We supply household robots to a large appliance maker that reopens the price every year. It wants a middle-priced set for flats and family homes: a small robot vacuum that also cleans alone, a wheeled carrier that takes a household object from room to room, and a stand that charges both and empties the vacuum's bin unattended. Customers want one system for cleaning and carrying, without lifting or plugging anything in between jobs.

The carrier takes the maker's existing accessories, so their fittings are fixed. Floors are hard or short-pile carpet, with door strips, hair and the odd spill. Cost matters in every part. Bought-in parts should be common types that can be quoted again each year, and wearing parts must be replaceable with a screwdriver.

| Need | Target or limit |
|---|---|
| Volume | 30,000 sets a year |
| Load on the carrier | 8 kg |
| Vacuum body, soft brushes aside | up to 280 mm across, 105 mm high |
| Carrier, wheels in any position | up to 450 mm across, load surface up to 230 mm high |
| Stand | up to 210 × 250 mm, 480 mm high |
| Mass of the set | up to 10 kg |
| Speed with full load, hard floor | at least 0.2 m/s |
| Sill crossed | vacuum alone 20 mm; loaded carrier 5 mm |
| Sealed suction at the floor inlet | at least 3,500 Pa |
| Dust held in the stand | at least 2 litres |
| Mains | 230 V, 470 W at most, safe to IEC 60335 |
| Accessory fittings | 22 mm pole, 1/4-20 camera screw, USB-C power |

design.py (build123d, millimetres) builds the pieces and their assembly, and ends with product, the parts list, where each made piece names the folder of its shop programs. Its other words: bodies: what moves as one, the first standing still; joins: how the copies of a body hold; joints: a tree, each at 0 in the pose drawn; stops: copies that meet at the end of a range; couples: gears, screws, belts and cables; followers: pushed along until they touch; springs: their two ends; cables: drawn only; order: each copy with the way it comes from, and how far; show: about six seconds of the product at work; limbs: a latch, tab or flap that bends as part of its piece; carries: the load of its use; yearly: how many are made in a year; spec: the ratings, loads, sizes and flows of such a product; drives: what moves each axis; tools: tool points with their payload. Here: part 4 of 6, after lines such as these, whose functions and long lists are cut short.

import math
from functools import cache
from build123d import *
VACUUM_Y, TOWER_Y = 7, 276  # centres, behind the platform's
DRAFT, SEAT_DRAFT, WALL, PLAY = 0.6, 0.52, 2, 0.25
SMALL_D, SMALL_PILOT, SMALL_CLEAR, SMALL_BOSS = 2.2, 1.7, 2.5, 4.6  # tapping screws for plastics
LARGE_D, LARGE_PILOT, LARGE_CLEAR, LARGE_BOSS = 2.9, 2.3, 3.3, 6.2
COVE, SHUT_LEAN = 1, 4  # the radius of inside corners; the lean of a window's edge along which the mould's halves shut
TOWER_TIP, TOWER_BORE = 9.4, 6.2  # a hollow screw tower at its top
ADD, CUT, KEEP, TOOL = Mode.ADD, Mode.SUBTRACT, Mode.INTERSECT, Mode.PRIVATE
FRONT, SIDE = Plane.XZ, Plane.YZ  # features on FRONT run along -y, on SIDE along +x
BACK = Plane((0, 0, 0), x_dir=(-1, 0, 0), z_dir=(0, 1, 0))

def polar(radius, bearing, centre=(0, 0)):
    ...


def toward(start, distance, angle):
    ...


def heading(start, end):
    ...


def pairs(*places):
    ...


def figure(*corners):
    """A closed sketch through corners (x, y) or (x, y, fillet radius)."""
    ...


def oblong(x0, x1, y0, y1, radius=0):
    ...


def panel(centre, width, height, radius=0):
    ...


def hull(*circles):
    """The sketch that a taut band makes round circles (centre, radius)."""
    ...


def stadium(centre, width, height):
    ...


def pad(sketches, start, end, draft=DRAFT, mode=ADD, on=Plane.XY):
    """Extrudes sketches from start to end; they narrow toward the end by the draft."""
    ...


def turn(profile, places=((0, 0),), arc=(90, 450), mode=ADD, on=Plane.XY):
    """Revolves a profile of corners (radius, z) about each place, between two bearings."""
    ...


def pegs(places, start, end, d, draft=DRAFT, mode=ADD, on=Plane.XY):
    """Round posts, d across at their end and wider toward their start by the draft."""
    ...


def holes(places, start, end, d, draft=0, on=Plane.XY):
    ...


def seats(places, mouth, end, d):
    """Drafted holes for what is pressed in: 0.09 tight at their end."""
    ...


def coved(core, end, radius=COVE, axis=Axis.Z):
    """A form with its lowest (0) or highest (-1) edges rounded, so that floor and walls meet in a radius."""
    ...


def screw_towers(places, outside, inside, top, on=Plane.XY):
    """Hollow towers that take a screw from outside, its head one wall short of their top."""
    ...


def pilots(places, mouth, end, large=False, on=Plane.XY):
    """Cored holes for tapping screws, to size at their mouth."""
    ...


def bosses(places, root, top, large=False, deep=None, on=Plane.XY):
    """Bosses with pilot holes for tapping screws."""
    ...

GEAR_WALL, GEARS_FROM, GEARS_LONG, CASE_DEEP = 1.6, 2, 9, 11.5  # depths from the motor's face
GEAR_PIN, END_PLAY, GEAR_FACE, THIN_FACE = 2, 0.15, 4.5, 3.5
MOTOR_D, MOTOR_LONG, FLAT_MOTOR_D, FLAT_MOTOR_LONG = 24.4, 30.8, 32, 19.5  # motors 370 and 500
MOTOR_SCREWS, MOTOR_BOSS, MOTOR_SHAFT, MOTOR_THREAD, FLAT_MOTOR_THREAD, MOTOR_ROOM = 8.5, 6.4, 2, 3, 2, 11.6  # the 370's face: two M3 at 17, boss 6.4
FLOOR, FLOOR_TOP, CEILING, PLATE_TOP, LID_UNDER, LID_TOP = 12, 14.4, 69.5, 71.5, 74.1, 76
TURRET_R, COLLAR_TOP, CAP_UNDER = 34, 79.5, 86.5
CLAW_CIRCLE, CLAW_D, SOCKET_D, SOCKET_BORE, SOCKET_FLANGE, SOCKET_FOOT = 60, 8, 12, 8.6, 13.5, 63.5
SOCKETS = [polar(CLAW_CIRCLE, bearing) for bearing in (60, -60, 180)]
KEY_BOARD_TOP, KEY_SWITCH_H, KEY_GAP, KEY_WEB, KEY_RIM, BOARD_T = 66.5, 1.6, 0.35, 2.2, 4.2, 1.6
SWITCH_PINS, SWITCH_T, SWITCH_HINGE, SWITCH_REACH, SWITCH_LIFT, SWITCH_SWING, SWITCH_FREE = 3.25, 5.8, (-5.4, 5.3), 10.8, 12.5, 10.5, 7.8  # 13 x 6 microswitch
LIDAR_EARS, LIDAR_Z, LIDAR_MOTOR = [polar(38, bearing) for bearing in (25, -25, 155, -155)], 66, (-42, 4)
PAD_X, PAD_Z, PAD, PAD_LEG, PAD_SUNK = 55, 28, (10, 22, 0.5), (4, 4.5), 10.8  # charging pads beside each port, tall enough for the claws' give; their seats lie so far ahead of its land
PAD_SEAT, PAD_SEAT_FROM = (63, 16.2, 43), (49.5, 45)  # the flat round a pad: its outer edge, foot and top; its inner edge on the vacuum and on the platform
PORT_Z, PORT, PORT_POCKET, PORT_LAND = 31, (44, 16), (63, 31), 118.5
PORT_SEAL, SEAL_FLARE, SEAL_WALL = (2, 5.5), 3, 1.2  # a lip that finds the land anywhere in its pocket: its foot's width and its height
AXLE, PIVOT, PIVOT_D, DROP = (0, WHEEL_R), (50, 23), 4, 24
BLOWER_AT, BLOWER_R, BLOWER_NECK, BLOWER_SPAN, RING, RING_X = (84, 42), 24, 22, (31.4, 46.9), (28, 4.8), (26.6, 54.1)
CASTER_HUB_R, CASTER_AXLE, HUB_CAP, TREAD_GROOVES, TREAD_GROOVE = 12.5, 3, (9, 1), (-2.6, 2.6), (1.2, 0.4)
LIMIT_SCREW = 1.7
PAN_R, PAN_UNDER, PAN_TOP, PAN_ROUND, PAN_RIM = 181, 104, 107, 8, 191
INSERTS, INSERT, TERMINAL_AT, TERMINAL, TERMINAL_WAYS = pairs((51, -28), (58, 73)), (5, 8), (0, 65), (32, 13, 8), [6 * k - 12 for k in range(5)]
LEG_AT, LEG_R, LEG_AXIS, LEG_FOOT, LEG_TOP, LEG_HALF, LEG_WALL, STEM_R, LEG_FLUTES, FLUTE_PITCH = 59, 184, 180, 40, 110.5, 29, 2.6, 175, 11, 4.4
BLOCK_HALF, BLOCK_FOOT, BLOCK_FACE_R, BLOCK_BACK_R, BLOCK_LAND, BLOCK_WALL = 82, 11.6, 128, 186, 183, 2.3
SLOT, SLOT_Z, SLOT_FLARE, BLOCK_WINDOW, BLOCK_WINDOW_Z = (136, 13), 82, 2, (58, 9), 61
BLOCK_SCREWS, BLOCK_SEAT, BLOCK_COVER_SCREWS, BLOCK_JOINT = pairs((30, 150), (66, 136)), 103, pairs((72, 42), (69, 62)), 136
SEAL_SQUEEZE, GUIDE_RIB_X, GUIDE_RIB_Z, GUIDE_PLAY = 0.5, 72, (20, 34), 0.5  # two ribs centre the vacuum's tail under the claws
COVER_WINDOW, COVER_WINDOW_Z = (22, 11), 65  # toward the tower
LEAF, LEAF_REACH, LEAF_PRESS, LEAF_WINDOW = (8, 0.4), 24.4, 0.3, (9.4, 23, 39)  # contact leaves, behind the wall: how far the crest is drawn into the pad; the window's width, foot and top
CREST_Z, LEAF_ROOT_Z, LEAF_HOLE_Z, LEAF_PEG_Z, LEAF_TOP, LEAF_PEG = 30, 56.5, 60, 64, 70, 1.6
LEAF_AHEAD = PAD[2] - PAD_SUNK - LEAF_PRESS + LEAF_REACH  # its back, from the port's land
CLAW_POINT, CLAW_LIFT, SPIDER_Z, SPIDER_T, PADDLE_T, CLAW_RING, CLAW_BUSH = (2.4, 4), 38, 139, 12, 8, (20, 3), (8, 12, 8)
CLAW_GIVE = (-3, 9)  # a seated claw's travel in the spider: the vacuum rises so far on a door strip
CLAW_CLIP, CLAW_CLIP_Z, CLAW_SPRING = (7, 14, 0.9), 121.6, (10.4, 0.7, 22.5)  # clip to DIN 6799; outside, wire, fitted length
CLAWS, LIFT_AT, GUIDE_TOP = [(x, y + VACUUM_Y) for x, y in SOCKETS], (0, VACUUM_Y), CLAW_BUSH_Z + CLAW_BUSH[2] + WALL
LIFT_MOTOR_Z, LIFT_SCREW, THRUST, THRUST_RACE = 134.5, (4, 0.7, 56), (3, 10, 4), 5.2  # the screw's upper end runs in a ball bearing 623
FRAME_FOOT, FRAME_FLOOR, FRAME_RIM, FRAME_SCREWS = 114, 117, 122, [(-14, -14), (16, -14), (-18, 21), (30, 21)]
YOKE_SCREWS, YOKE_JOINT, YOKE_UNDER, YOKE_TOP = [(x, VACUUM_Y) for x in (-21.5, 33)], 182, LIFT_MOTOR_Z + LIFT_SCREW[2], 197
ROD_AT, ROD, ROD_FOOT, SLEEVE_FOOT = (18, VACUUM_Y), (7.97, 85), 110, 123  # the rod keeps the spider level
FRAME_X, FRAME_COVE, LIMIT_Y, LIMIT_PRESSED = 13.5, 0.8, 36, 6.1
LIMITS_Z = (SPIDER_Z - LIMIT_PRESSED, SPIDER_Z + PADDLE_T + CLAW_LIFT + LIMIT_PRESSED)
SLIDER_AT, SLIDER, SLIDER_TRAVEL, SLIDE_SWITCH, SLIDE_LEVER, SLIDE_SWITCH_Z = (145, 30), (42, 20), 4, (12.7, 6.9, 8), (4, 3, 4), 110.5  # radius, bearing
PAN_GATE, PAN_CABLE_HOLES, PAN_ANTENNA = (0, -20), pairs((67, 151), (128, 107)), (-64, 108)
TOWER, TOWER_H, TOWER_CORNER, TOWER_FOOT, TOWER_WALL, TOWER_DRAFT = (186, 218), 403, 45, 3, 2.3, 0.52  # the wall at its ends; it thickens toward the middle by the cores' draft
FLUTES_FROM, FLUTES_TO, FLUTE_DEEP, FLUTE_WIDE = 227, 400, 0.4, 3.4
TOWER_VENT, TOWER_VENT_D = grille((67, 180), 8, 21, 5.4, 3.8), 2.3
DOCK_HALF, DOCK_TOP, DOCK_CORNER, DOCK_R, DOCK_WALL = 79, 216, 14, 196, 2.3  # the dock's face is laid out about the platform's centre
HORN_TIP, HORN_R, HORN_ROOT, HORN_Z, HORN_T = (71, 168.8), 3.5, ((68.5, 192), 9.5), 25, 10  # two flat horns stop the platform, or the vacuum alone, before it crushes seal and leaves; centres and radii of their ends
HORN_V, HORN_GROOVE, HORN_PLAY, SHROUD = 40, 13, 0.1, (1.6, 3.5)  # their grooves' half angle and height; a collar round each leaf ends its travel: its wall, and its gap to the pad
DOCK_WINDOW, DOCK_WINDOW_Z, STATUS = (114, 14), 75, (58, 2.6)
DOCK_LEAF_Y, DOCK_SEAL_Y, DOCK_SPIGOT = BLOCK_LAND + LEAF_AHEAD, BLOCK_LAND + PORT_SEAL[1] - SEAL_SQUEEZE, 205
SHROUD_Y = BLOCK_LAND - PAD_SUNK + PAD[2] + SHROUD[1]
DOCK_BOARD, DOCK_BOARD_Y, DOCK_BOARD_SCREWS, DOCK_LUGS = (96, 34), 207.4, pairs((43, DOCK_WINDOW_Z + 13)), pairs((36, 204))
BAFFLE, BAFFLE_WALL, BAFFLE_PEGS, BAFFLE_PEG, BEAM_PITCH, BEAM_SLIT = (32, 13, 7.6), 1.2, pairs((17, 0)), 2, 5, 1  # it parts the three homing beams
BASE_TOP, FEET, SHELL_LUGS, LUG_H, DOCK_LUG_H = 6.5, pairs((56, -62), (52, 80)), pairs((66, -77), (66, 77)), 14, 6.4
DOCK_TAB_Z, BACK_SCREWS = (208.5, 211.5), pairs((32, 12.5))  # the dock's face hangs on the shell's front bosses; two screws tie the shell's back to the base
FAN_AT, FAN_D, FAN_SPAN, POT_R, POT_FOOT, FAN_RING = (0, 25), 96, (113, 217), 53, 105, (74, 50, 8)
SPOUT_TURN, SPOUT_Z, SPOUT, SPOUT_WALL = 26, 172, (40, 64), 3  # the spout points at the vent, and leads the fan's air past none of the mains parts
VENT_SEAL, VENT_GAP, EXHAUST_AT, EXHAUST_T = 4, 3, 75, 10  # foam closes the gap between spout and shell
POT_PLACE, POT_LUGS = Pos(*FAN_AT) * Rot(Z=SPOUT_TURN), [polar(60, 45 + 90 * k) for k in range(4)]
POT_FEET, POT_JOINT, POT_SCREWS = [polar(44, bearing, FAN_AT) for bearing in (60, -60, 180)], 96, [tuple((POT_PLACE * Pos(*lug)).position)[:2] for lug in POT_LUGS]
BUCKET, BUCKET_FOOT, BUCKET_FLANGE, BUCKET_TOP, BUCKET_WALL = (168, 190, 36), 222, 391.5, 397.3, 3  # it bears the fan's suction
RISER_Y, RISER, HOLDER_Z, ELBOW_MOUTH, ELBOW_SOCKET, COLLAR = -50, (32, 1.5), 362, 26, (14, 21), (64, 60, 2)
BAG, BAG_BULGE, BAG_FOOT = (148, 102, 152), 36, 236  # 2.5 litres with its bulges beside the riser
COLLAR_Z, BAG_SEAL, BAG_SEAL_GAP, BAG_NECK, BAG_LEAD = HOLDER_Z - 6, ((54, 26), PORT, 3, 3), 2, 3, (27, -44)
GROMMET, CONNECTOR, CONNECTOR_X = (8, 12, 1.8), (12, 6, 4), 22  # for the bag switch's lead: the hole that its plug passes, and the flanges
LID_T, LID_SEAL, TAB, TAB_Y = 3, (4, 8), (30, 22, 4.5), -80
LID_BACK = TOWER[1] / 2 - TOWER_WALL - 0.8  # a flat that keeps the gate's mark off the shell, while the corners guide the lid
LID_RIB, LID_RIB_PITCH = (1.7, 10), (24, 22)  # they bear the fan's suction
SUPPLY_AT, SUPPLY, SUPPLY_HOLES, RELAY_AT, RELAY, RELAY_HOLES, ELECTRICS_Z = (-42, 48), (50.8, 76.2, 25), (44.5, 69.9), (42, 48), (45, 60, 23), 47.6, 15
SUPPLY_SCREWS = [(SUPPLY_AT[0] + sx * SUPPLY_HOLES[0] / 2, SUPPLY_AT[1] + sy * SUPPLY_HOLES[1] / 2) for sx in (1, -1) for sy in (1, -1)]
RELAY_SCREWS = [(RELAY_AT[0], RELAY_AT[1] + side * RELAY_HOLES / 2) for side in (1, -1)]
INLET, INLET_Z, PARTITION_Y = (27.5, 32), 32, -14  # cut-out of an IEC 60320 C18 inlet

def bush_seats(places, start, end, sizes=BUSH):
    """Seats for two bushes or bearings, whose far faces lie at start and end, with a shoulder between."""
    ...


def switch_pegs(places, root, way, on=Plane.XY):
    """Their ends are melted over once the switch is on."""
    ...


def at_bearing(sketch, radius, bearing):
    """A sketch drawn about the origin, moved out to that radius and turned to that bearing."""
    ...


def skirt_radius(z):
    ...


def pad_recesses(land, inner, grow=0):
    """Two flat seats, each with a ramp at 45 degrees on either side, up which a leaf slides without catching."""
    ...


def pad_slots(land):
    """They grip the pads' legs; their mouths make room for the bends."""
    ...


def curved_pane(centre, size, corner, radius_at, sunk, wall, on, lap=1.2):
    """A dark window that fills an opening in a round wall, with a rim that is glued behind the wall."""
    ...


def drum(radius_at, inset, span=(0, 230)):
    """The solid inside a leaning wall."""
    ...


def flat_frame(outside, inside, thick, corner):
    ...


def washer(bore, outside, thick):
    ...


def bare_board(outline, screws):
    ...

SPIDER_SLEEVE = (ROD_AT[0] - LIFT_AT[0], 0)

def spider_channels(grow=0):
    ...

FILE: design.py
def make_spider():
    """Three channel arms about the lead screw's nut, and a sleeve on the guide rod; the arms lie on z = 0.
    A claw that misses its socket stops on the spring's housing, and keeps the spider off the lower limit switch."""
    clip, foot = CLAW_CLIP_Z + CLAW_CLIP[2] - SPIDER_Z, SLEEVE_FOOT - SPIDER_Z
    round_at = lambda place, d: stadium(place, d, d)
    arms = [*(hull(((0, 0), 4.3), (socket, 4.2)) for socket in SOCKETS), hull(((0, 0), 2), (SPIDER_SLEEVE, 2)), round_at((0, 0), INSERT[0] + 6)]
    housings, sleeve = [round_at(socket, CLAW_SPRING[0] + 4.4) for socket in SOCKETS], round_at(SPIDER_SLEEVE, CLAW_BUSH[1] + 4.6)
    with BuildPart() as spider:
        pad([*arms, *housings, sleeve], PADDLE_T, SPIDER_T)
        pad(arms, PADDLE_T, 0)
        pad(housings, PADDLE_T, clip + CLAW_GIVE[1])
        pad(sleeve, PADDLE_T, foot)
        pad(oblong(3, FRAME_X - 1, LIMIT_Y - VACUUM_Y - 7, LIMIT_Y - VACUUM_Y + 7), PADDLE_T, 0)  # works the limit switches
        pad(oblong(6, FRAME_X - 3, LIMIT_Y - VACUUM_Y - 1.5, LIMIT_Y - VACUUM_Y + 1.5), -0.1, PADDLE_T - WALL, 1, CUT)
        add([channel - pad(sleeve, -1, SPIDER_T, 0, TOOL) for channel in pad(spider_channels(), -0.1, SPIDER_T - WALL - 0.5, 1, TOOL)], mode=CUT)
        holes([(0, 0)], SPIDER_T + 1, SPIDER_T - INSERT[1], INSERT[0])
        holes([(0, 0)], -1, SPIDER_T, LIFT_SCREW[0] + 0.3)
        bush_seats([SPIDER_SLEEVE], foot, SPIDER_T, CLAW_BUSH)
        holes(SOCKETS, clip, clip + CLAW_SPRING[2], CLAW_SPRING[0] + 0.3, SEAT_DRAFT)
        holes(SOCKETS, clip, SPIDER_T + 1, CLAW_D + 0.3, SEAT_DRAFT)
    return spider.part


def frame_tray(inset):
    return hull(*((place, 5.8 - inset) for place in (*FRAME_SCREWS, *YOKE_SCREWS, (FRAME_X + 1, LIMIT_Y + 6), (FRAME_X + 9, LIMIT_Y + 4))))


def motor_room(grow):
    return panel(LIFT_AT, 13 + 2 * grow, 11 + 2 * grow, 1 + grow)


def make_lift_frame():
    """A ribbed tray on four screws, with a box for the motor, a socket for the guide rod, two towers for the yoke and a wall for the limit switches."""
    root, top, y = FRAME_FLOOR - 0.2, LIMITS_Z[1] + 3, LIFT_AT[1]
    with BuildPart() as ribbed:
        pad(oblong(-50, 50, -50, 70), FRAME_FOOT + 1, FRAME_FLOOR, 0)
        pad([oblong(YOKE_SCREWS[0][0], YOKE_SCREWS[1][0], y - 1.1, y + 1.1), *(oblong(x - 1.1, x + 1.1, -30, 60) for x in (-6.5, 6.5)), oblong(ROD_AT[0] - 3.5, ROD_AT[0] - 1.3, y, LIMIT_Y - 6)], root, FRAME_RIM)
        pad(motor_room(2.4), root, LIFT_MOTOR_Z + WALL)
        pegs([ROD_AT], root, FRAME_RIM, CLAW_BUSH[1] + 1)
        fillet(ribbed.faces().filter_by(Axis.Z).group_by(Axis.Z)[1][0].inner_wires().edges(), FRAME_COVE)
        pad(frame_tray(1), FRAME_FOOT, top, 0, KEEP)
    with BuildPart() as frame:
        pad(frame_tray(0), FRAME_FOOT, FRAME_RIM)
        add(coved(pad(frame_tray(WALL), FRAME_RIM + 0.1, FRAME_FLOOR, mode=TOOL), 0, FRAME_COVE), mode=CUT)
        add(ribbed.part)
        pegs([ROD_AT], FRAME_FOOT, ROD_FOOT - WALL, CLAW_BUSH[1] + 1)
        screw_towers(YOKE_SCREWS, FRAME_FOOT, FRAME_FLOOR, YOKE_JOINT)
        half = [(FRAME_X + 0.1, 8, 0), (FRAME_X + 4.05, 8, 0), (FRAME_X + 4.05, 1.45, COVE), (FRAME_X + 12, 1.45, 0)]
        tee = figure(*((x, LIMIT_Y + side * out, radius) for side in (1, -1) for x, out, radius in half[::side]))
        gusset = figure((FRAME_X, root), (FRAME_X + 12.4, root), (FRAME_X + 4.5, top), (FRAME_X, top))
        add(pad(tee, root, top, mode=TOOL) & pad(gusset, -60, 0, 0, TOOL, FRONT))
        for z in LIMITS_Z:
            pad(panel((LIMIT_Y, z), 12, 4), FRAME_X + 1.5, FRAME_X, 0, on=SIDE)
            holes([(LIMIT_Y + side * SWITCH_PINS, z) for side in (1, -1)], FRAME_X - 1, FRAME_X + 5, 1.3, on=SIDE)
        pad(motor_room(0), FRAME_FOOT, LIFT_MOTOR_Z, mode=CUT)
        seats([ROD_AT], FRAME_RIM, ROD_FOOT, ROD[0])
        holes([LIFT_AT], LIFT_MOTOR_Z - 1, LIFT_MOTOR_Z + WALL + 1, LIFT_SCREW[0] + 0.4)
        holes(pairs((4.5, y)), LIFT_MOTOR_Z - 1, LIFT_MOTOR_Z + WALL + 1, 1.8)
        holes(FRAME_SCREWS, FRAME_FOOT - 1, FRAME_FLOOR + 1, LARGE_CLEAR)
    return frame.part


def yoke_outline(inset):
    return hull((LIFT_AT, 7.6 - inset), (ROD_AT, 7.2 - inset), *((screw, 3.9 - inset) for screw in YOKE_SCREWS))


def make_lift_yoke():
    """Ties the frame's towers together; it holds the guide rod's top, and its bearing takes the claws' thrust off the motor."""
    ceiling = YOKE_UNDER + THRUST[2]
    with BuildPart() as yoke:
        pad(yoke_outline(0), YOKE_TOP, YOKE_UNDER)
        pad(yoke_outline(WALL), YOKE_UNDER, ceiling, mode=CUT)
        pegs([LIFT_AT], YOKE_TOP - 1, YOKE_UNDER, THRUST[1] + 4)
        pegs([ROD_AT], YOKE_TOP - 1, YOKE_UNDER, CLAW_BUSH[1])
        bosses(YOKE_SCREWS, ceiling, YOKE_JOINT, True)
        seats([LIFT_AT], YOKE_UNDER, ceiling, THRUST[1])
        holes([LIFT_AT], YOKE_UNDER, YOKE_TOP + 1, THRUST_RACE + 2, DRAFT)
        holes([ROD_AT], YOKE_UNDER - 1, ROD_FOOT + ROD[1] + 0.3, ROD[0] + 0.03, SEAT_DRAFT)
    return yoke.part


# ================================================================ platform: the dock block behind the vacuum
BLOCK_FRONT, BLOCK_SEAL_Y, BLOCK_LEAF_Y = 100, VACUUM_Y + PORT_LAND + PORT_SEAL[1] - SEAL_SQUEEZE, VACUUM_Y + PORT_LAND + LEAF_AHEAD


def round_wall(radius, y=0):
    return drum(lambda z: radius, 0).moved(Pos(0, y))


def block_body(inset, back=BLOCK_BACK_R):
    outline = oblong(-BLOCK_HALF + inset, BLOCK_HALF - inset, BLOCK_FOOT - 0.2 + inset, PAN_UNDER - inset, 10 - inset)
    return pad(outline, BLOCK_BACK_R + 1, BLOCK_FRONT, mode=TOOL, on=BACK) & round_wall(back)


def slot_way(grow):
    """The lidar looks backward through it."""
    return pad(panel((0, SLOT_Z), SLOT[0] + 2 * grow, SLOT[1] + 2 * grow, 4 + grow), *((BLOCK_FRONT, BLOCK_BACK_R + 1) if not grow else (BLOCK_FRONT - 20, BLOCK_BACK_R + 1)), mode=TOOL, on=BACK)


def dust_way(grow, front, back):
    return pad(panel((0, PORT_Z), PORT[0] + 2 * grow, PORT[1] + 2 * grow, 4 + grow), front, back, mode=TOOL, on=BACK)


def leaf_windows(grow):
    wide, foot, top = LEAF_WINDOW
    return [oblong(x - wide / 2 - grow, x + wide / 2 + grow, foot - grow, top + grow, 0.6 + grow) for x in (PAD_X, -PAD_X)]


def leaf_seats(back, wall):
    """Behind a round wall, for each contact leaf: a boss for its screw, and a rib with a peg that keeps it upright."""
    seat, spots = back - LEAF[1], pairs((PAD_X, LEAF_HOLE_Z))
    posts = pegs(spots, seat - 20, seat, SMALL_BOSS, mode=TOOL, on=BACK) + pad([oblong(x - 1.2, x + 1.2, z, LEAF_PEG_Z + 1.5) for x, z in spots], seat - 20, seat, mode=TOOL, on=BACK)
    add([post - wall for post in posts])
    pegs(pairs((PAD_X, LEAF_PEG_Z)), seat, back + 0.8, LEAF_PEG - 0.15, 0, on=BACK)
    pilots(spots, seat, seat - 6.7, on=BACK)


def seal_carrier(face, wall):
    """A hollow rise in a round wall, which carries the port's seal."""
    pad(panel((0, PORT_Z), PORT_POCKET[0] - 1, PORT_POCKET[1] - 1, 8), wall + 0.6, face, on=BACK)
    pad(panel((0, PORT_Z), PORT_POCKET[0] - 5, PORT_POCKET[1] - 5, 6), wall + 4, face + WALL, mode=CUT, on=BACK)


def guide_ribs():
    ribs = pad([oblong(x - 1.2, x + 1.2, *GUIDE_RIB_Z) for x in (GUIDE_RIB_X, -GUIDE_RIB_X)], BLOCK_JOINT, BLOCK_FRONT, mode=TOOL, on=BACK)
    return [(rib & round_wall(BLOCK_FACE_R + 1, VACUUM_Y)) - drum(skirt_radius, -GUIDE_PLAY).moved(Pos(0, VACUUM_Y)) for rib in ribs]


def edges_on(shape, radius):
    """The edges that lie on a round wall about the vacuum's centre."""
    return [edge for edge in shape.edges() if all(abs(math.dist(tuple(edge @ t)[:2], (0, VACUUM_Y)) - radius) < 0.01 for t in (0, 0.5, 1))]

def make_dock_block():
    face, end = round_wall(BLOCK_FACE_R, VACUUM_Y), BLOCK_BACK_R - BLOCK_WALL
    with BuildPart() as block:
        add(block_body(0, end))
        hollow = (block_body(BLOCK_WALL) - round_wall(BLOCK_FACE_R + BLOCK_WALL, VACUUM_Y) - slot_way(WALL)).solid()
        add(hollow.fillet(COVE, edges_on(hollow, BLOCK_FACE_R + BLOCK_WALL)), mode=CUT)
        add(dust_way(WALL + 0.4, BLOCK_SEAL_Y, BLOCK_LAND - BLOCK_WALL))
        pegs(BLOCK_COVER_SCREWS, BLOCK_FRONT, BLOCK_JOINT, LARGE_BOSS, on=BACK)
        pad([hull(((x, y), 2.2), ((x, BLOCK_FRONT), 2.6)) for x, y in BLOCK_SCREWS], BLOCK_SEAT - 5.6, BLOCK_SEAT - 0.4, 0)
        add(face, mode=CUT)
        add(guide_ribs())
        pad(leaf_windows(0), BLOCK_LEAF_Y - 6, BLOCK_LEAF_Y - LEAF_REACH, mode=CUT, on=BACK)
        seal_carrier(BLOCK_SEAL_Y, VACUUM_Y + BLOCK_FACE_R)
        add(dust_way(WALL + 0.4, BLOCK_SEAL_Y + 1, BLOCK_SEAL_Y + 12))
        leaf_seats(BLOCK_LEAF_Y, round_wall(BLOCK_FACE_R + 1, VACUUM_Y))
        add([slot_way(0), dust_way(0, BLOCK_SEAL_Y - 1, BLOCK_BACK_R)], mode=CUT)
        chamfer([edge for edge in edges_on(block, BLOCK_FACE_R) if all(abs((edge @ t).Z - SLOT_Z) < SLOT[1] for t in (0, 0.5, 1))], SLOT_FLARE)
        pad(stadium((0, BLOCK_WINDOW_Z), *BLOCK_WINDOW), BLOCK_FRONT, BLOCK_JOINT + 6, 0, CUT, BACK)
        pilots(BLOCK_COVER_SCREWS, BLOCK_JOINT, BLOCK_JOINT - 15, True, BACK)
        holes(BLOCK_SCREWS, PAN_UNDER + 1, BLOCK_SEAT, 6.3)
        holes(BLOCK_SCREWS, PAN_UNDER, BLOCK_SEAT - 6, SMALL_PILOT)
        holes(PAN_CABLE_HOLES[:2], PAN_UNDER + 1, PAN_UNDER - 4, 8)
    return block.part


def horn_grooves(grow):
    """Two V grooves that close on the tower's horns, and so centre and square the platform."""
    (x, y), spread = HORN_TIP, math.tan(math.radians(HORN_V))
    apex = y - (HORN_R + HORN_PLAY + grow) / math.sin(math.radians(HORN_V))
    band = pad(panel((0, HORN_Z), 200, HORN_GROOVE + 2 * grow), BLOCK_BACK_R, apex - 1, mode=TOOL, on=BACK)
    return [band & pad(figure((side * x, apex, 1 + grow), *((side * x + way * 25 * spread, apex + 25) for way in (1, -1))), 0, 50, 0, TOOL) for side in (1, -1)]


def make_block_cover():
    land = lambda grow: panel((0, PORT_Z), PORT_POCKET[0] + grow, PORT_POCKET[1] + grow, 7 + grow / 2)
    with BuildPart() as cover:
        add(pad(oblong(-BLOCK_HALF + 0.2, BLOCK_HALF - 0.2, BLOCK_FOOT, PAN_UNDER - 0.2, 10), 150, BLOCK_BACK_R + 1, 0, TOOL, BACK) & round_wall(BLOCK_BACK_R))
        add(round_wall(BLOCK_BACK_R - BLOCK_WALL), mode=CUT)
        add(pad(land(3.4), BLOCK_BACK_R, BLOCK_LAND - BLOCK_WALL, mode=TOOL, on=BACK) & round_wall(BLOCK_BACK_R - 0.5))
        pad(land(3), BLOCK_LAND, BLOCK_LAND - BLOCK_WALL, 0, on=BACK)
        pad(land(0), BLOCK_BACK_R + 1, BLOCK_LAND, 0, CUT, BACK)
        add([wall & round_wall(BLOCK_BACK_R - 0.7) for wall in pad_recesses(BLOCK_LAND, PAD_SEAT_FROM[1], BLOCK_WALL) + horn_grooves(WALL)])
        add([tower & round_wall(BLOCK_BACK_R - 1) for tower in pegs(BLOCK_COVER_SCREWS, BLOCK_BACK_R, BLOCK_JOINT, TOWER_TIP, mode=TOOL, on=BACK)])
        add(pad_recesses(BLOCK_LAND, PAD_SEAT_FROM[1]) + horn_grooves(0), mode=CUT)
        pad_slots(BLOCK_LAND)
        holes(BLOCK_COVER_SCREWS, BLOCK_BACK_R, BLOCK_JOINT + WALL, TOWER_BORE, DRAFT, BACK)
        holes(BLOCK_COVER_SCREWS, BLOCK_JOINT + 3, BLOCK_JOINT - 1, LARGE_CLEAR, on=BACK)
        pad([panel((0, SLOT_Z), SLOT[0] - 1.6, SLOT[1] - 1.6, 3.2), panel((0, PORT_Z), PORT[0] - 1, PORT[1] - 1, 3.5), stadium((0, COVER_WINDOW_Z), *COVER_WINDOW)], 150, BLOCK_BACK_R + 1, 0, CUT, BACK)
    return cover.part


def make_cover_window():
    return curved_pane((0, COVER_WINDOW_Z), COVER_WINDOW, COVER_WINDOW[1] / 2, lambda z: BLOCK_BACK_R, 0.3, BLOCK_WALL, BACK)


def hollow_pane(z, size, radius, wall, y=0):
    """A dark window in a hollow face, with a rim that is glued behind the wall."""
    outline = lambda grow: pad(panel((0, z), size[0] + grow, size[1] + grow, min(size[1] / 2, 4.5) + grow / 2), 100, 220, 0, TOOL, BACK)
    with BuildPart() as pane:
        add(outline(-0.2) - round_wall(radius + 0.3, y))
        add(outline(4) - round_wall(radius + wall, y))
        add(round_wall(radius + wall + 1.2, y), mode=KEEP)
    return pane.part


def make_block_window():
    return hollow_pane(BLOCK_WINDOW_Z, BLOCK_WINDOW, BLOCK_FACE_R, BLOCK_WALL, VACUUM_Y)


LEAF_LEAN, LEAF_NOSE, LEAF_TIP, LEAF_SET = 10, 18, 14, 5  # degrees: its arm off the upright, its nose off the level; the length of its end; degrees by which the root is bent further than it sits
LEAF_TURNS, LEAF_BENDS = (LEAF_LEAN, 90 - LEAF_LEAN - LEAF_NOSE, 2 * LEAF_NOSE - 180), (2, 1, 2)  # at its root, knee and crest, toward the pad; their inside radii


def leaf_line():
    """Its middle from the top down, as (y, z)."""
    middle, lean, nose = -LEAF[1] / 2, math.tan(math.radians(LEAF_LEAN)), math.tan(math.radians(LEAF_NOSE))
    radius = LEAF_BENDS[2] + LEAF[1] / 2
    crest = (radius - middle - LEAF_REACH - radius / math.sin(math.radians(LEAF_NOSE)), CREST_Z)
    drop = (LEAF_ROOT_Z - CREST_Z - (middle - crest[0]) * nose) / (1 - lean * nose)
    return [(middle, LEAF_TOP), (middle, LEAF_ROOT_Z), (middle - drop * lean, LEAF_ROOT_Z - drop), crest, toward(crest, LEAF_TIP, -LEAF_NOSE)]


def leaf_side(side):
    """The corners of its front (1) or its back (-1)."""
    half, line, corners = LEAF[1] / 2, leaf_line(), []
    runs = [heading(a, b) for a, b in zip(line, line[1:])]
    for place, run, bend, inside in zip(line, runs[:1] + runs, (0, *LEAF_TURNS, 0), (0, *LEAF_BENDS, 0)):
        corners.append((*toward(place, half / math.cos(math.radians(bend / 2)), run - bend / 2 - 90 * side), inside + LEAF[1] * (side * bend < 0)))
    return corners


def make_contact_leaf():
    """Its back lies on y = 0, and its crest reaches toward -y. It presses its pad by 2.6 with 1.6 N; the lead is soldered to its top."""
    with BuildPart() as leaf:
        pad(figure(*leaf_side(1), *leaf_side(-1)[::-1]), -LEAF[0] / 2, LEAF[0] / 2, 0, on=SIDE)
        holes([(0, LEAF_HOLE_Z)], -1, 1, SMALL_CLEAR, on=FRONT)
        holes([(0, LEAF_PEG_Z)], -1, 1, LEAF_PEG, on=FRONT)
    return leaf.part


# ================================================================ tower
def tower_outline(inset):
    return panel((0, 0), TOWER[0] - 2 * inset, TOWER[1] - 2 * inset, TOWER_CORNER - inset)


def tower_wall(z):
    return TOWER_WALL + (z - TOWER_FOOT if z < BUCKET_FOOT else TOWER_H - z) * math.tan(math.radians(TOWER_DRAFT))


def tower_rooms(less=0):
    """The room below the bucket's floor and the room above it."""
    return [pad(tower_outline(TOWER_WALL - less), end, BUCKET_FOOT, TOWER_DRAFT, TOOL) for end in (TOWER_FOOT, TOWER_H)]


def flutes():
    """Hollows, evenly along each side and round each corner."""
    half, radius = (TOWER[0] / 2 - TOWER_CORNER, TOWER[1] / 2 - TOWER_CORNER), FLUTE_WIDE**2 / 8 / FLUTE_DEEP + FLUTE_DEEP / 2
    centres, reach, spots = [(half[0], half[1]), (-half[0], half[1]), (-half[0], -half[1]), (half[0], -half[1])], TOWER_CORNER + radius - FLUTE_DEEP, []
    for k, (centre, following) in enumerate(zip(centres, centres[1:] + centres[:1])):
        corner, side = round(math.pi / 2 * TOWER_CORNER / FLUTE_PITCH), round(math.dist(centre, following) / FLUTE_PITCH)
        spots += [toward(centre, reach, 90 * (k + (n + 0.5) / corner)) for n in range(corner)]
        spots += [toward(toward(centre, math.dist(centre, following) * (n + 0.5) / side, heading(centre, following)), reach, 90 * (k + 1)) for n in range(side)]
    return spots, radius


def dock_opening(inset, foot=0):
    half = DOCK_HALF - inset
    return figure((-half, foot), (half, foot), (half, DOCK_TOP - inset, DOCK_CORNER - inset), (-half, DOCK_TOP - inset, DOCK_CORNER - inset))


INLET_Y = TOWER[1] / 2 - 0.55  # the inlet's seat, where the wall is 2 thick


def make_tower_shell():
    spots, radius = flutes()
    with BuildPart() as shell:
        extrude(tower_outline(0).moved(Pos(Z=TOWER_FOOT)), TOWER_H - TOWER_FOOT)
        fillet(shell.edges().group_by(Axis.Z)[-1], 1.2)
        add(tower_rooms(), mode=CUT)
        pad(dock_opening(0), 80, 120, 0, CUT, FRONT)
        pad(panel((0, DOCK_TOP), STATUS[0], 2 * STATUS[1]), 80, 120, 0, CUT, FRONT)
        lugs = [hull((lug, 3.4), (toward(lug, 24, heading((math.copysign(TOWER[0] / 2 - TOWER_CORNER, lug[0]), math.copysign(TOWER[1] / 2 - TOWER_CORNER, lug[1])), lug)), 9)) for lug in SHELL_LUGS]
        add([lug & pad(tower_outline(1.5), 0, TOWER_H, 0, TOOL) for lug in pad(lugs, BUCKET_FOOT, BUCKET_FOOT - 3, 0, TOOL)])
        pegs(SHELL_LUGS, BUCKET_FOOT - 1, BUCKET_FOOT - LUG_H, LARGE_BOSS)
        pilots(SHELL_LUGS, BUCKET_FOOT, BUCKET_FOOT - LUG_H - 0.1, True)
        pad(panel((0, INLET_Z), INLET[0] + 5, INLET[1] + 6, 2), INLET_Y + 2, INLET_Y, 0, CUT, BACK)
        pad(panel((0, INLET_Z), *INLET, 2), INLET_Y + 1, INLET_Y - 4, 0, CUT, BACK)
        holes(BACK_SCREWS, TOWER[1] / 2 + 1, TOWER[1] / 2 - 4, LARGE_CLEAR, on=BACK)
        holes(TOWER_VENT, 100, 70, TOWER_VENT_D, on=SIDE)
        for start in range(2):  # every other one, since neighbours overlap outside the wall
            holes(spots[start::2], FLUTES_FROM, FLUTES_TO, 2 * radius)
    return shell.part


def make_tower_base():
    with BuildPart() as base:
        pad(tower_outline(TOWER_WALL + 0.2), TOWER_FOOT, BASE_TOP, 0)
        add(round_wall(DOCK_R + DOCK_WALL + 0.2, -TOWER_Y), mode=CUT)
        back = TOWER[1] / 2 - TOWER_WALL - 0.2
        pad([oblong(x - 3.2, x + 3.2, back - 8, back) for x, _ in BACK_SCREWS], BASE_TOP - 0.2, BACK_SCREWS[0][1] + 3.2)
        holes(BACK_SCREWS, back + 1, back - 9, LARGE_PILOT, on=BACK)
        pad(oblong(-84, 84, PARTITION_Y - 1.1, PARTITION_Y + 1.1), BASE_TOP - 0.2, 42)  # keeps the mains apart
        screw_towers(POT_FEET, TOWER_FOOT, BASE_TOP, POT_JOINT)
        bosses(SUPPLY_SCREWS + RELAY_SCREWS, BASE_TOP, ELECTRICS_Z, True)
        holes([(x, y - TOWER_Y) for x, y in DOCK_LUGS], TOWER_FOOT - 1, BASE_TOP + 1, LARGE_CLEAR)
    return base.part


def horns(inset):
    """Flat and hollow, with round tips and edges."""
    (x, y), ((root_x, root_y), root), solids = HORN_TIP, HORN_ROOT, []
    wedge = pad(panel((0, HORN_Z), 200, HORN_T - 2 * inset), root_y + root + 1, y - HORN_R - 1, 2, TOOL, BACK)
    for side in (1, -1):
        horn = wedge & pad(hull(((side * x, y), HORN_R - inset), ((side * (root_x + inset / 2), root_y), root - 1.5 * inset)), 0, 50, 0, TOOL)
        solids.append(horn.fillet(2.4 - inset, [edge for edge in horn.edges() if abs(edge.center().Z - HORN_Z) > 1]))
    return solids


def make_dock_face():
    shell = pad(tower_outline(0.3), 0, TOWER_H, 0, TOOL).moved(Pos(0, TOWER_Y))
    front = TOWER_Y - TOWER[1] / 2 - 1
    with BuildPart() as face:
        pad(dock_opening(0.15, TOWER_FOOT), DOCK_R + DOCK_WALL + 1, front, on=BACK)
        add(pad(dock_opening(DOCK_WALL, -5), front, DOCK_R + 1, mode=TOOL, on=BACK) & round_wall(DOCK_R), mode=CUT)
        add(pad(oblong(-90, 90, 0, DOCK_TOP - DOCK_CORNER - 2), front - 1, DOCK_R + 1, 0, TOOL, BACK) & round_wall(DOCK_R), mode=CUT)
        add(round_wall(DOCK_R + DOCK_WALL), mode=KEEP)
        add(shell, mode=KEEP)
        seal_carrier(DOCK_SEAL_Y, DOCK_R)
        add(dust_way(WALL, DOCK_SEAL_Y + 1, DOCK_SPIGOT))
        add(dust_way(0, DOCK_SEAL_Y - 1, DOCK_SPIGOT + 1), mode=CUT)
        add([part & round_wall(DOCK_R + 1) for part in pad(leaf_windows(SHROUD[0]), DOCK_R, SHROUD_Y, mode=TOOL, on=BACK) + horns(0)])
        pad(leaf_windows(0), DOCK_R, SHROUD_Y - 0.1, mode=CUT, on=BACK)
        add(horns(WALL), mode=CUT)
        leaf_seats(DOCK_LEAF_Y, round_wall(DOCK_R + 1))
        pad(panel((0, DOCK_WINDOW_Z), *DOCK_WINDOW, 4.5), front, DOCK_R + 5, 0, CUT, BACK)
        add([boss - round_wall(DOCK_R + 1) for boss in pegs(DOCK_BOARD_SCREWS, DOCK_R - 8, DOCK_BOARD_Y, SMALL_BOSS, mode=TOOL, on=BACK)])
        eyes = [(x, TOWER_Y + y) for x, y in SHELL_LUGS[:2]]
        add([tab - round_wall(DOCK_R + 1) for tab in pad([oblong(x - 6.2, x + 6.2, *DOCK_TAB_Z) for x, _ in eyes], DOCK_R - 16, eyes[0][1] + 6.2, mode=TOOL, on=BACK)])
        holes(eyes, DOCK_TAB_Z[0] - 1, DOCK_TAB_Z[1] + 1, LARGE_BOSS + 0.5)
        pilots(DOCK_BOARD_SCREWS, DOCK_BOARD_Y, DOCK_BOARD_Y - 9, on=BACK)
        add([lug - round_wall(DOCK_R + 1) for lug in pad([hull(((x, y), 2.8), ((x, y - 16), 3.1)) for x, y in DOCK_LUGS], BASE_TOP, BASE_TOP + DOCK_LUG_H, 0, TOOL)])
        holes(DOCK_LUGS, BASE_TOP - 1, BASE_TOP + DOCK_LUG_H + 1, LARGE_PILOT)
    return face.part


def make_dock_window():
    return hollow_pane(DOCK_WINDOW_Z, DOCK_WINDOW, DOCK_R, DOCK_WALL)


DOCK_BOARD_Z = DOCK_WINDOW_Z


def make_dock_board():
    with BuildPart() as board:
        add(bare_board(panel((0, 0), *DOCK_BOARD, 2), [(x, z - DOCK_BOARD_Z) for x, z in DOCK_BOARD_SCREWS]))
        holes(BAFFLE_PEGS, -1, BOARD_T + 1, BAFFLE_PEG)
    return board.part


def beam_rooms(grow=0):
    """A chamber for each of the three diodes."""
    half, divider = [size / 2 - BAFFLE_WALL + grow for size in BAFFLE[:2]], BAFFLE_WALL / 2 - grow
    return [oblong(BEAM_PITCH / 2 + divider, half[0], -half[1], half[1]), oblong(-BEAM_PITCH / 2 - divider, -half[0], -half[1], half[1]), panel((0, 0), BEAM_PITCH - 2 * divider, 2 * half[1])]


def make_beam_baffle():
    """Stands on the board, at z = 0. Each side window's inner edge lies straight ahead of its diode, so that its beam ends on a line 5 beside the middle;
    the slit gives a third beam, 8 degrees wide, along the lane between them."""
    wide, high, deep = BAFFLE
    with BuildPart() as baffle:
        pad(panel((0, 0), wide, high, 1), 0, deep)
        pegs(BAFFLE_PEGS, 0, 2, BAFFLE_PEG + 2)
        pegs(BAFFLE_PEGS, 0, -BOARD_T - 0.4, BAFFLE_PEG + 0.08, 0)
        pad(beam_rooms(), 0, deep - BAFFLE_WALL, mode=CUT)
        pad([panel((0, 0), BEAM_SLIT, high - 3), *(oblong(side * BEAM_PITCH, side * (wide / 2 - 1.5), 1.5 - high / 2, high / 2 - 1.5) for side in (1, -1))], 1, deep, 0, CUT)
    return baffle.part


ELBOW_FIT = -0.08  # the spigot has narrowed by its draft


def make_elbow():
    """From a flat mouth toward -y into a socket for the riser, on z."""
    outline = lambda grow: panel((0, 0), PORT[0] + 2 * grow, PORT[1] + 2 * grow, 4 + grow)
    with BuildPart() as elbow:
        pad(outline(2 * WALL + ELBOW_FIT), ELBOW_MOUTH, -RISER[0] / 2 - WALL - 0.5, on=FRONT)
        pegs([(0, 0)], PORT[1] / 2 + 2.4, ELBOW_SOCKET[1], RISER[0] + 4)
        add(coved(pad(outline(WALL + ELBOW_FIT), ELBOW_MOUTH, -RISER[0] / 2 - 0.5, mode=TOOL, on=FRONT), -1, axis=Axis.Y), mode=CUT)
        holes([(0, 0)], ELBOW_SOCKET[1] + 1, ELBOW_SOCKET[0], RISER[0] + 0.05, DRAFT)
        holes([(0, 0)], ELBOW_SOCKET[0] + 1, 0, RISER[0] - 2 * RISER[1] - 0.3, DRAFT)
    return elbow.part


RISER_SPAN = (PORT_Z + ELBOW_SOCKET[0], HOLDER_Z - ELBOW_SOCKET[0])


def make_riser():
    with BuildPart() as tube:
        with BuildSketch():
            Circle(RISER[0] / 2)
            Circle(RISER[0] / 2 - RISER[1], mode=CUT)
        extrude(amount=RISER_SPAN[1] - RISER_SPAN[0])
    return tube.part


POT_WALL = 2.5
POT_FLOOR = POT_FOOT + POT_WALL


def spout(grow, start, end):
    """Along the pot's +x; it is grown so far at its mouth."""
    grow += (end > start) * (end - start) * math.tan(math.radians(DRAFT))
    return pad(panel((0, SPOUT_Z), SPOUT[0] + 2 * grow, SPOUT[1] + 2 * grow, 4 + grow), start, end, mode=TOOL, on=SIDE)


def within_shell(gap):
    """What keeps that gap to the inside of the shell, in the pot's coordinates."""
    return tower_rooms(-gap)[0].moved(POT_PLACE.inverse())


def fan_room():
    return coved(pegs([(0, 0)], BUCKET_FOOT + 1, POT_FLOOR, 2 * (POT_R - 3.7), mode=TOOL, on=Plane.XY.rotated((0, 0, 180))), 0, POT_WALL / 2)


def make_fan_pot():
    """Holds the fan between two foam rings, and lets its air out through the spout; the motor's leads leave inside the lower ring."""
    floor, rim, middle = POT_FLOOR, FAN_RING[0] / 2 + 0.2, (0, 0)
    with BuildPart() as pot:
        pegs([middle], BUCKET_FOOT, POT_FOOT, 2 * POT_R - 2.5)
        pad([hull((lug, 3.6), (toward(middle, POT_R - 3, heading(middle, lug)), 4)) for lug in POT_LUGS], BUCKET_FOOT, BUCKET_FOOT - 2.8, 0)
        pegs(POT_LUGS, BUCKET_FOOT - 1, BUCKET_FOOT - 8.5, LARGE_BOSS)
        add(spout(SPOUT_WALL - 0.2, 20, 2 * POT_R) & within_shell(VENT_GAP))
        add(fan_room(), mode=CUT)
        add(spout(0, 2 * POT_R, 20), mode=CUT)
        turn([(rim - 1, floor - 1), (rim + 3, floor - 1), (rim + 3, floor), (rim + 1.8, floor, COVE), (rim + 1.7, floor + 3), (rim + 0.1, floor + 3), (rim, floor, 0.6), (rim - 1, floor)])
        pilots(POT_LUGS, BUCKET_FOOT, BUCKET_FOOT - 8.6, True)
        bosses([tuple((POT_PLACE.inverse() * Pos(*foot)).position)[:2] for foot in POT_FEET], POT_FOOT, POT_JOINT, True)
        holes([middle], POT_FOOT - 1, floor + 1, FAN_RING[1] - 6)
    return pot.part


def make_vent_seal():
    """A strip, stuck round the spout's mouth; the shell's draft squeezes it as the shell is lowered."""
    with BuildPart() as seal:
        add(spout(SPOUT_WALL, 2 * POT_R + 2, 60) & within_shell(VENT_GAP - VENT_SEAL))
        add([spout(0, 2 * POT_R + 2, 60), within_shell(VENT_GAP)], mode=CUT)
    return seal.part


def make_exhaust_filter():
    with BuildPart() as block:
        extrude(panel((0, 0), SPOUT[0] + 0.2, SPOUT[1] + 0.2, 4.1), EXHAUST_T)
    return block.part


def make_fan_ring():
    return washer(FAN_RING[1], FAN_RING[0], FAN_RING[2])


def bucket_outline(inset):
    return panel((0, 0), BUCKET[0] - 2 * inset, BUCKET[1] - 2 * inset, BUCKET[2] - inset)


BUCKET_FLOOR, FILTER = BUCKET_FOOT + BUCKET_WALL, (70, 8)


def make_bucket():
    """Holds the bag; the fan draws through its floor."""
    with BuildPart() as bucket:
        add(coved(pad(bucket_outline(0), BUCKET_TOP, BUCKET_FOOT, mode=TOOL), 0, 1.5 * BUCKET_WALL))
        pad(tower_outline(tower_wall(BUCKET_FLANGE) + 0.2), BUCKET_FLANGE, BUCKET_FLANGE + BUCKET_WALL, 0)
        fillet([edge for face in bucket.faces().filter_by(Axis.Z) for wire in face.inner_wires() for edge in wire.edges()], COVE)  # the flange's roots
        add(coved(pad(bucket_outline(BUCKET_WALL), BUCKET_TOP + 0.1, BUCKET_FLOOR, mode=TOOL), 0, BUCKET_WALL / 2), mode=CUT)
        pegs([FAN_AT], BUCKET_FLOOR - 0.2, BAG_FOOT, FILTER[0] + 3.6)
        holes([FAN_AT], BAG_FOOT + 1, BUCKET_FLOOR, FILTER[0], DRAFT)
        pad([at_bearing(panel((0, 0), 14, 8), FILTER[0] / 2, 45 * k).moved(Pos(*FAN_AT)) for k in range(8)], BAG_FOOT + 1, BUCKET_FLOOR + 3, 1, CUT)
        holes([FAN_AT, *(polar(r, 360 * k / count, FAN_AT) for r, count in ((9.5, 6), (19, 12)) for k in range(count))], BUCKET_FOOT - 1, BUCKET_FLOOR + 1, 7.4)
        pegs([(0, RISER_Y)], BUCKET_FLOOR - 0.2, BUCKET_FLOOR + 4, RISER[0] + 4)
        holes([(0, RISER_Y)], BUCKET_FOOT - 1, BUCKET_FLOOR + 5, RISER[0] + 0.2)
        holes(POT_SCREWS + SHELL_LUGS, BUCKET_FOOT - 1, BUCKET_FLOOR + 1, LARGE_CLEAR)
        holes([BAG_LEAD], BUCKET_FOOT - 1, BUCKET_FLOOR + 1, GROMMET[0])
    return bucket.part


HOLDER_FRONT = RISER_Y + ELBOW_MOUTH
HOLDER_BACK, COLLAR_FOOT = HOLDER_FRONT + WALL, COLLAR_Z - COLLAR[1] / 2
COLLAR_Y, RAIL_X, BAG_SWITCH_Z = HOLDER_BACK + BAG_SEAL_GAP, COLLAR[0] / 2 + 0.3, COLLAR_FOOT - LIMIT_PRESSED


def port_outline(grow):
    return panel((0, HOLDER_Z), PORT[0] + 2 * grow, PORT[1] + 2 * grow, 4 + grow)


def holder_windows():
    """The mould reaches through them, behind the lips."""
    span = HOLDER_FRONT - 1, COLLAR_Y + COLLAR[2]
    leaning = pad([oblong(side * (RAIL_X - 4.4), side * (RAIL_X + 2), COLLAR_Z - 24.6, COLLAR_Z + 24.6) for side in (1, -1)], *span, SHUT_LEAN, TOOL, BACK)
    return [window & pad(panel((0, COLLAR_Z), 2 * RAIL_X + 0.3, 60), *span, mode=TOOL, on=BACK) for window in leaning]


def make_bag_holder():
    """The bag's collar slides down between two rails, whose lips hold it on the seal, and presses the bag switch."""
    lip, top = COLLAR_Y + COLLAR[2], COLLAR_Z + COLLAR[1] / 2
    with BuildPart() as holder:
        pad(oblong(-RAIL_X - 3.5, RAIL_X + 3.5, BAG_SWITCH_Z - 4, top, 2), HOLDER_FRONT, HOLDER_BACK, 0, on=BACK)
        pad(port_outline(WALL + ELBOW_FIT - 0.05), HOLDER_FRONT, HOLDER_FRONT - 7, on=BACK)
        for side in (1, -1):
            pad(oblong(side * RAIL_X, side * (RAIL_X + 2.4), COLLAR_FOOT - WALL, top - 2), HOLDER_BACK, lip + WALL, on=BACK)
            pad(oblong(side * (RAIL_X - 3.8), side * (RAIL_X + 1), COLLAR_Z - 24, COLLAR_Z + 24), lip, lip + WALL, 0, on=BACK)
            pad(oblong(side * 14, side * (RAIL_X + 1), COLLAR_FOOT - WALL + 0.1, COLLAR_FOOT + 0.03), HOLDER_BACK, lip + 1, on=BACK)
        add(holder_windows(), mode=CUT)
        pad(port_outline(0), HOLDER_BACK + 0.1, HOLDER_FRONT - 8, mode=CUT, on=BACK)
        switch_pegs(pairs((SWITCH_PINS, BAG_SWITCH_Z)), HOLDER_BACK, 1, BACK)
    return holder.part


def make_bag_seal():
    return flat_frame(*BAG_SEAL)


def make_fan_filter():
    with BuildPart() as disc:
        with BuildSketch():
            Circle(FILTER[0] / 2 + 0.3)
        extrude(amount=FILTER[1])
    return disc.part


def make_tower_lid():
    under, outline = TOWER_H - LID_T, (tower_outline(TOWER_WALL + 0.3) & oblong(-TOWER[0], TOWER[0], -TOWER[1], LID_BACK)).face()
    with BuildPart() as lid:
        pad(outline, under, TOWER_H, 0)
        pad(outline, under, BUCKET_FLANGE + BUCKET_WALL)
        pad(tower_outline(TOWER_WALL + 1.9), BUCKET_FLANGE, under, mode=CUT)
        pad([panel((0, k * LID_RIB_PITCH[1]), 142, LID_RIB[0]) for k in range(-3, 4)] + [panel((k * LID_RIB_PITCH[0], 0), LID_RIB[0], 168) for k in (-2, -1, 1, 2)], under + 0.2, under - LID_RIB[1])
        pad(panel((0, 70), 120, 44, 18), TOWER_H + 1, TOWER_H - 0.5, 0, CUT)
        pad(panel((0, TAB_Y), TAB[0] + 0.2, TAB[2] + 0.2), under - 1, TOWER_H + 1, 0, CUT)
    return lid.part


def make_lid_seal():
    with BuildPart() as seal:
        with BuildSketch():
            add(bucket_outline(BUCKET_WALL / 2 - LID_SEAL[1] / 2))
            add(bucket_outline(BUCKET_WALL / 2 + LID_SEAL[1] / 2), mode=CUT)
        extrude(amount=LID_SEAL[0])
    return seal.part


def make_pull_tab():
    """A loop whose foot is caught under the lid, at z = 0."""
    half, top = TAB[2] / 2, LID_T + TAB[1]
    with BuildPart() as tab:
        for way in (1, -1):
            pad(figure((-half - 2, -1.6), (half + 2, -1.6), (half + 2, 0), (half, 0), (half, top, half - 0.1), (-half, top, half - 0.1), (-half, 0), (-half - 2, 0)), 0, way * TAB[0] / 2, 0, on=SIDE)
        pad(stadium((0, LID_T + TAB[1] / 2), 1.7, TAB[1] - 3), -TAB[0], TAB[0], 0, CUT, SIDE)
    return tab.part


# ================================================================ standard parts and bought units
SCREWS = {  # thread, length, head across, head high
    "Short screw": (SMALL_D, 6.5, 4.2, 1.8), "Cap screw": (SMALL_D, 9.5, 4.2, 1.8), "Long screw": (SMALL_D, 19, 4.2, 1.8), "Case screw": (LARGE_D, 9.5, 5.5, 2.4),
    "Motor screw": (MOTOR_THREAD, 4, 5.6, 2.4), "Flat motor screw": (FLAT_MOTOR_THREAD, 4, 4, 1.6), "Gearmotor screw": (1.6, 4, 3.2, 1.3), "Switch screw": (LIMIT_SCREW, 9.5, 3.2, 1.4),
}
DOWELS = {"Gear pin": (GEAR_PIN, 12), "Long gear pin": (GEAR_PIN, 16), "Pivot pin": (PIVOT_D, 26), "Caster axle": (CASTER_AXLE, 20), "Nose axle": (CASTER_AXLE, 16)}


@cache
def make_screw(d, length, head, high):
    point = [(0.1 * d, -length), (d / 2, 0.8 * d - length)] if length > 4 else [(0.38 * d, -length), (d / 2, 0.12 * d - length)]
    with BuildPart() as screw:
        turn([(0, -length), *point, (d / 2, 0), (head / 2, 0), (head / 2, high * 0.55), (head * 0.32, high), (0, high)])
        pad([panel((0, 0), head * 0.5, head * 0.12), panel((0, 0), head * 0.12, head * 0.5)], high, high * 0.45, 0, CUT)
    return screw.part


@cache
def make_ring(bore, outside, length, edge=0):
    """A bush, bearing ring, insert or, without a bore, a dowel or magnet; it stands on z = 0."""
    ends = [(outside / 2 - edge, 0), (outside / 2, edge), (outside / 2, length - edge), (outside / 2 - edge, length)] if edge else [(outside / 2, 0), (outside / 2, length)]
    with BuildPart() as ring:
        turn([(bore / 2, 0), *ends, (bore / 2, length)])
    return ring.part


def make_dowel(d, length):
    return make_ring(0, d, length, d / 10)


def make_insert():
    with BuildPart() as insert:
        turn([(2, 0), (2, -INSERT[1]), (INSERT[0] / 2, -INSERT[1]), (INSERT[0] / 2, 0)])
    return insert.part

def make_clip(groove, outside, thick):
    """Its mouth is toward +x."""
    with BuildPart() as clip:
        turn([(groove / 2, 0), (outside / 2, 0), (outside / 2, thick), (groove / 2, thick)])
        pad(oblong(0, outside, 0.25 - groove / 2, groove / 2 - 0.25), -1, 1, 0, CUT)
    return clip.part


def make_grommet():
    """The wall lies under z = 0."""
    hole, outside, flange = GROMMET
    half = [(0.55, flange), (outside / 2, flange, 0.7), (outside / 2, 0), (hole / 2, 0)]
    with BuildPart() as grommet:
        turn([*half, *((r, -BUCKET_WALL - z, *rest) for r, z, *rest in half[::-1])])
    return grommet.part


def make_foot():
    with BuildPart() as foot:
        turn([(0, -TOWER_FOOT), (4.2, -TOWER_FOOT), (5, 0), (0, 0)])
    return foot.part


ENCODER_LONG, ROTOR_DEEP = 7, 12


@cache
def make_motor(d, length, thread, encoder=0):
    """Its face lies on z = 0; the shaft points to +z, the plug to -z."""
    with BuildPart() as motor:
        turn([(0, -length), (d / 2, -length, 0.6), (d / 2, 0, 1), (MOTOR_BOSS / 2, 0), (MOTOR_BOSS / 2, 1.5), (0, 1.5)])
        pegs([(0, 0)], -length, -length - (encoder or 1.2), d - 6 if encoder else 8, 0)
        pad(panel((0, d / 2 - 5), 9, 4), -length, -length - (encoder or 3), 0)
        holes([(0, 0)], 2, -ROTOR_DEEP - 0.1, MOTOR_SHAFT + 0.04)
        holes(pairs((MOTOR_SCREWS, 0)), 1, -3.4, thread)
    return motor.part


def make_motor_shaft():
    with BuildPart() as shaft:
        pegs([(0, 0)], -ROTOR_DEEP, GEARS_FROM + GEAR_FACE, MOTOR_SHAFT, 0)
    return shaft.part


def make_lift_motor():
    """An N20 gearmotor, its face on z = 0."""
    with BuildPart() as motor:
        pad(panel((0, 0), 12, 10, 0.8), 0, -9, 0)
        pegs([(0, 0)], -9, -24, 12, 0)
        pad(panel((0, 0), 14, 10), 0, -24, 0, KEEP)
        pad([panel((x, 0), 0.4, 1.5) for x in (4.5, -4.5)], -24, -25.5, 0)
        holes([(0, 0)], 1, -6.1, 3.04)
        holes(pairs((4.5, 0)), 1, -3, 1.6)
    return motor.part


def make_lift_screw():
    (d, _, long), journal = LIFT_SCREW, THRUST[0] / 2 - 0.01
    with BuildPart() as screw:
        turn([(0, -6), (1.5, -6), (1.5, 0.1), (d / 2, 0.1), (d / 2, long), (journal, long), (journal, long + THRUST[2] - 0.3), (journal - 0.3, long + THRUST[2]), (0, long + THRUST[2])])
    return screw.part


LIDAR_TRAY, LIDAR_HEAD = (26.8, 78), (25, 79, 89)  # radius, heights


def make_lidar():
    with BuildPart() as tray:
        pegs([(0, 0)], LIDAR_Z - WALL, LIDAR_TRAY[1], 2 * LIDAR_TRAY[0], 0)
        pad([hull(((0, 0), 9), (ear, 3.4)) for ear in LIDAR_EARS], LIDAR_Z - WALL, LIDAR_Z, 0)
        pad(hull(((0, 0), 16), (LIDAR_MOTOR, 12.5)), LIDAR_Z - WALL, CEILING - 1, 0)  # over the belt
        pegs([LIDAR_MOTOR], LIDAR_Z, LIDAR_Z - 14, MOTOR_D, 0)
        pad(panel((0, -20), 9, 4), LIDAR_Z, LIDAR_Z - 6, 0)  # plug
        holes([(0, 0)], LIDAR_TRAY[1] + 1, LIDAR_Z + 1.9, 20.1)
        holes(LIDAR_EARS, LIDAR_Z + 1, LIDAR_Z - 3, SMALL_CLEAR)
    return tray.part


def make_lidar_head():
    radius, foot, top = LIDAR_HEAD
    with BuildPart() as head:
        turn([(0, LIDAR_Z + 2), (10, LIDAR_Z + 2), (10, foot), (radius, foot), (radius, top, 1.5), (0, top)])
        holes(pairs((9, (COLLAR_TOP + CAP_UNDER) / 2 + 0.5)), radius + 1, radius - 6, 6.5, on=FRONT)  # laser and lens
    return head.part


def impeller(radius, foot, top, eye):
    """Blades on a disc, with a shaft that points to -z."""
    with BuildPart() as wheel:
        turn([(0, foot - 8), (1.5, foot - 8), (1.5, foot), (radius, foot), (radius, foot + 1), (3, foot + 1), (2, top - 1), (0, top - 1)])
        pad([oblong(eye * 0.7, radius * 0.9, radius * 0.3, radius * 0.3 + 1).rotate(Axis.Z, 40 * k) for k in range(9)], foot + 0.5, top, 0)
    return wheel.part


BLOWER_DEEP, BLOWER_MOUTH = BLOWER_SPAN[1] - BLOWER_SPAN[0], BLOWER_SPAN[1] - RING_X[0]


def make_blower():
    """The volute's back lies on z = 0, the inlet points to +z."""
    step, motor_r = BLOWER_SPAN[1] - RING_X[1], BLOWER_NECK / 2 + 2
    with BuildPart() as case:
        turn([(0, step - RING[1]), (BLOWER_NECK / 2, step - RING[1]), (BLOWER_NECK / 2, step), (motor_r, step), (motor_r, 0), (BLOWER_R, 0, 2), (BLOWER_R, BLOWER_DEEP, 2), (BLOWER_NECK / 2, BLOWER_DEEP), (BLOWER_NECK / 2, BLOWER_MOUTH), (0, BLOWER_MOUTH)])
        holes([(0, 0)], 1.5, BLOWER_DEEP - 1.5, 2 * BLOWER_R - 3)
        holes([(0, 0)], 2, BLOWER_MOUTH + 1, BLOWER_NECK - 3)
        holes([(0, 0)], 2, -6.1, 3.05)
        turn([(BLOWER_R - 8, -1), (BLOWER_R - 2.5, -1), (BLOWER_R - 2.5, 2), (BLOWER_R - 8, 2)], arc=(30, 150), mode=CUT)  # outlet
    return case.part


def make_blower_impeller():
    return impeller(BLOWER_R - 4, 2, BLOWER_DEEP - 2.5, BLOWER_NECK / 2)


FAN_LONG, FAN_HEAD = FAN_SPAN[1] - FAN_SPAN[0], 26


def make_fan():
    """Stands on z = 0 and draws from above."""
    waist = FAN_LONG - FAN_HEAD
    with BuildPart() as case:
        turn([(0, -4), (FAN_RING[1] / 2, -4), (FAN_RING[1] / 2, 0), (FAN_RING[0] / 2, 0, 2), (FAN_RING[0] / 2, waist), (FAN_D / 2, waist, 2), (FAN_D / 2, FAN_LONG, 5), (FAN_RING[1] / 2, FAN_LONG), (FAN_RING[1] / 2, FAN_LONG + 3), (0, FAN_LONG + 3)])
        holes([(0, 0)], waist + 2, FAN_LONG - 3, FAN_D - 4)
        holes([(0, 0)], waist + 2, FAN_LONG + 4, FAN_RING[1] - 4)
        holes([(0, 0)], waist + 3, waist - 5.6, 3.05)
        holes([polar(FAN_D / 2 - 6.5, 30 * k) for k in range(12)], waist - 1, waist + 3, 7)  # outlets
    return case.part


def make_fan_impeller():
    return impeller(FAN_D / 2 - 6, FAN_LONG - FAN_HEAD + 2.5, FAN_LONG - 5, FAN_RING[1] / 2)


def make_switch():
    with BuildPart() as case:
        pad(oblong(-6.4, 6.4, -1.5, 5, 0.4), 0, SWITCH_T, 0)
        pad([oblong(x - 0.25, x + 0.25, -5, -1) for x in (-5.08, 0, 5.08)], SWITCH_T / 2 - 0.6, SWITCH_T / 2 + 0.6, 0)  # terminals
        holes(pairs((SWITCH_PINS, 0)), -1, SWITCH_T + 1, 2)
        holes([SWITCH_HINGE], SWITCH_T / 2 - 1.7, SWITCH_T / 2 + 1.7, 1.3)
    return case.part


def make_switch_lever():
    with BuildPart() as lever:
        pegs([SWITCH_HINGE], SWITCH_T / 2 - 1.6, SWITCH_T / 2 + 1.6, 1.2, 0)
        pad(oblong(0, SWITCH_REACH, -0.15, 0.15).moved(Pos(*SWITCH_HINGE) * Rot(Z=SWITCH_LIFT)), SWITCH_T / 2 - 1.6, SWITCH_T / 2 + 1.6, 0)
    return lever.part


def make_slide_switch(tags=True):
    """Hangs with its face on z = 0 and its tags upward; pins that go into a board are left off."""
    with BuildPart() as body:
        pad(panel((0, 0), *SLIDE_SWITCH[:2]), 0, SLIDE_SWITCH[2], 0)
        if tags:
            pad([panel((x, 0), 1.2, 0.4) for x in (-4.7, 0, 4.7)], SLIDE_SWITCH[2], SLIDE_SWITCH[2] + 3.2, 0)
        pad(panel((0, 0), SLIDE_LEVER[0] + SLIDER_TRAVEL + 0.2, SLIDE_LEVER[1] + 0.2), -1, 1, 0, CUT)
    return body.part


def make_slide_lever(long=SLIDE_LEVER[2]):
    with BuildPart() as lever:
        pad(panel((0, 0), *SLIDE_LEVER[:2]), 0.95, -long, 0)
    return lever.part


def make_block(width, depth, height, corner=0):
    """A unit in a plain case, standing on z = 0."""
    with BuildPart() as case:
        pad(panel((0, 0), width, depth, corner), 0, height, 0)
    return case.part
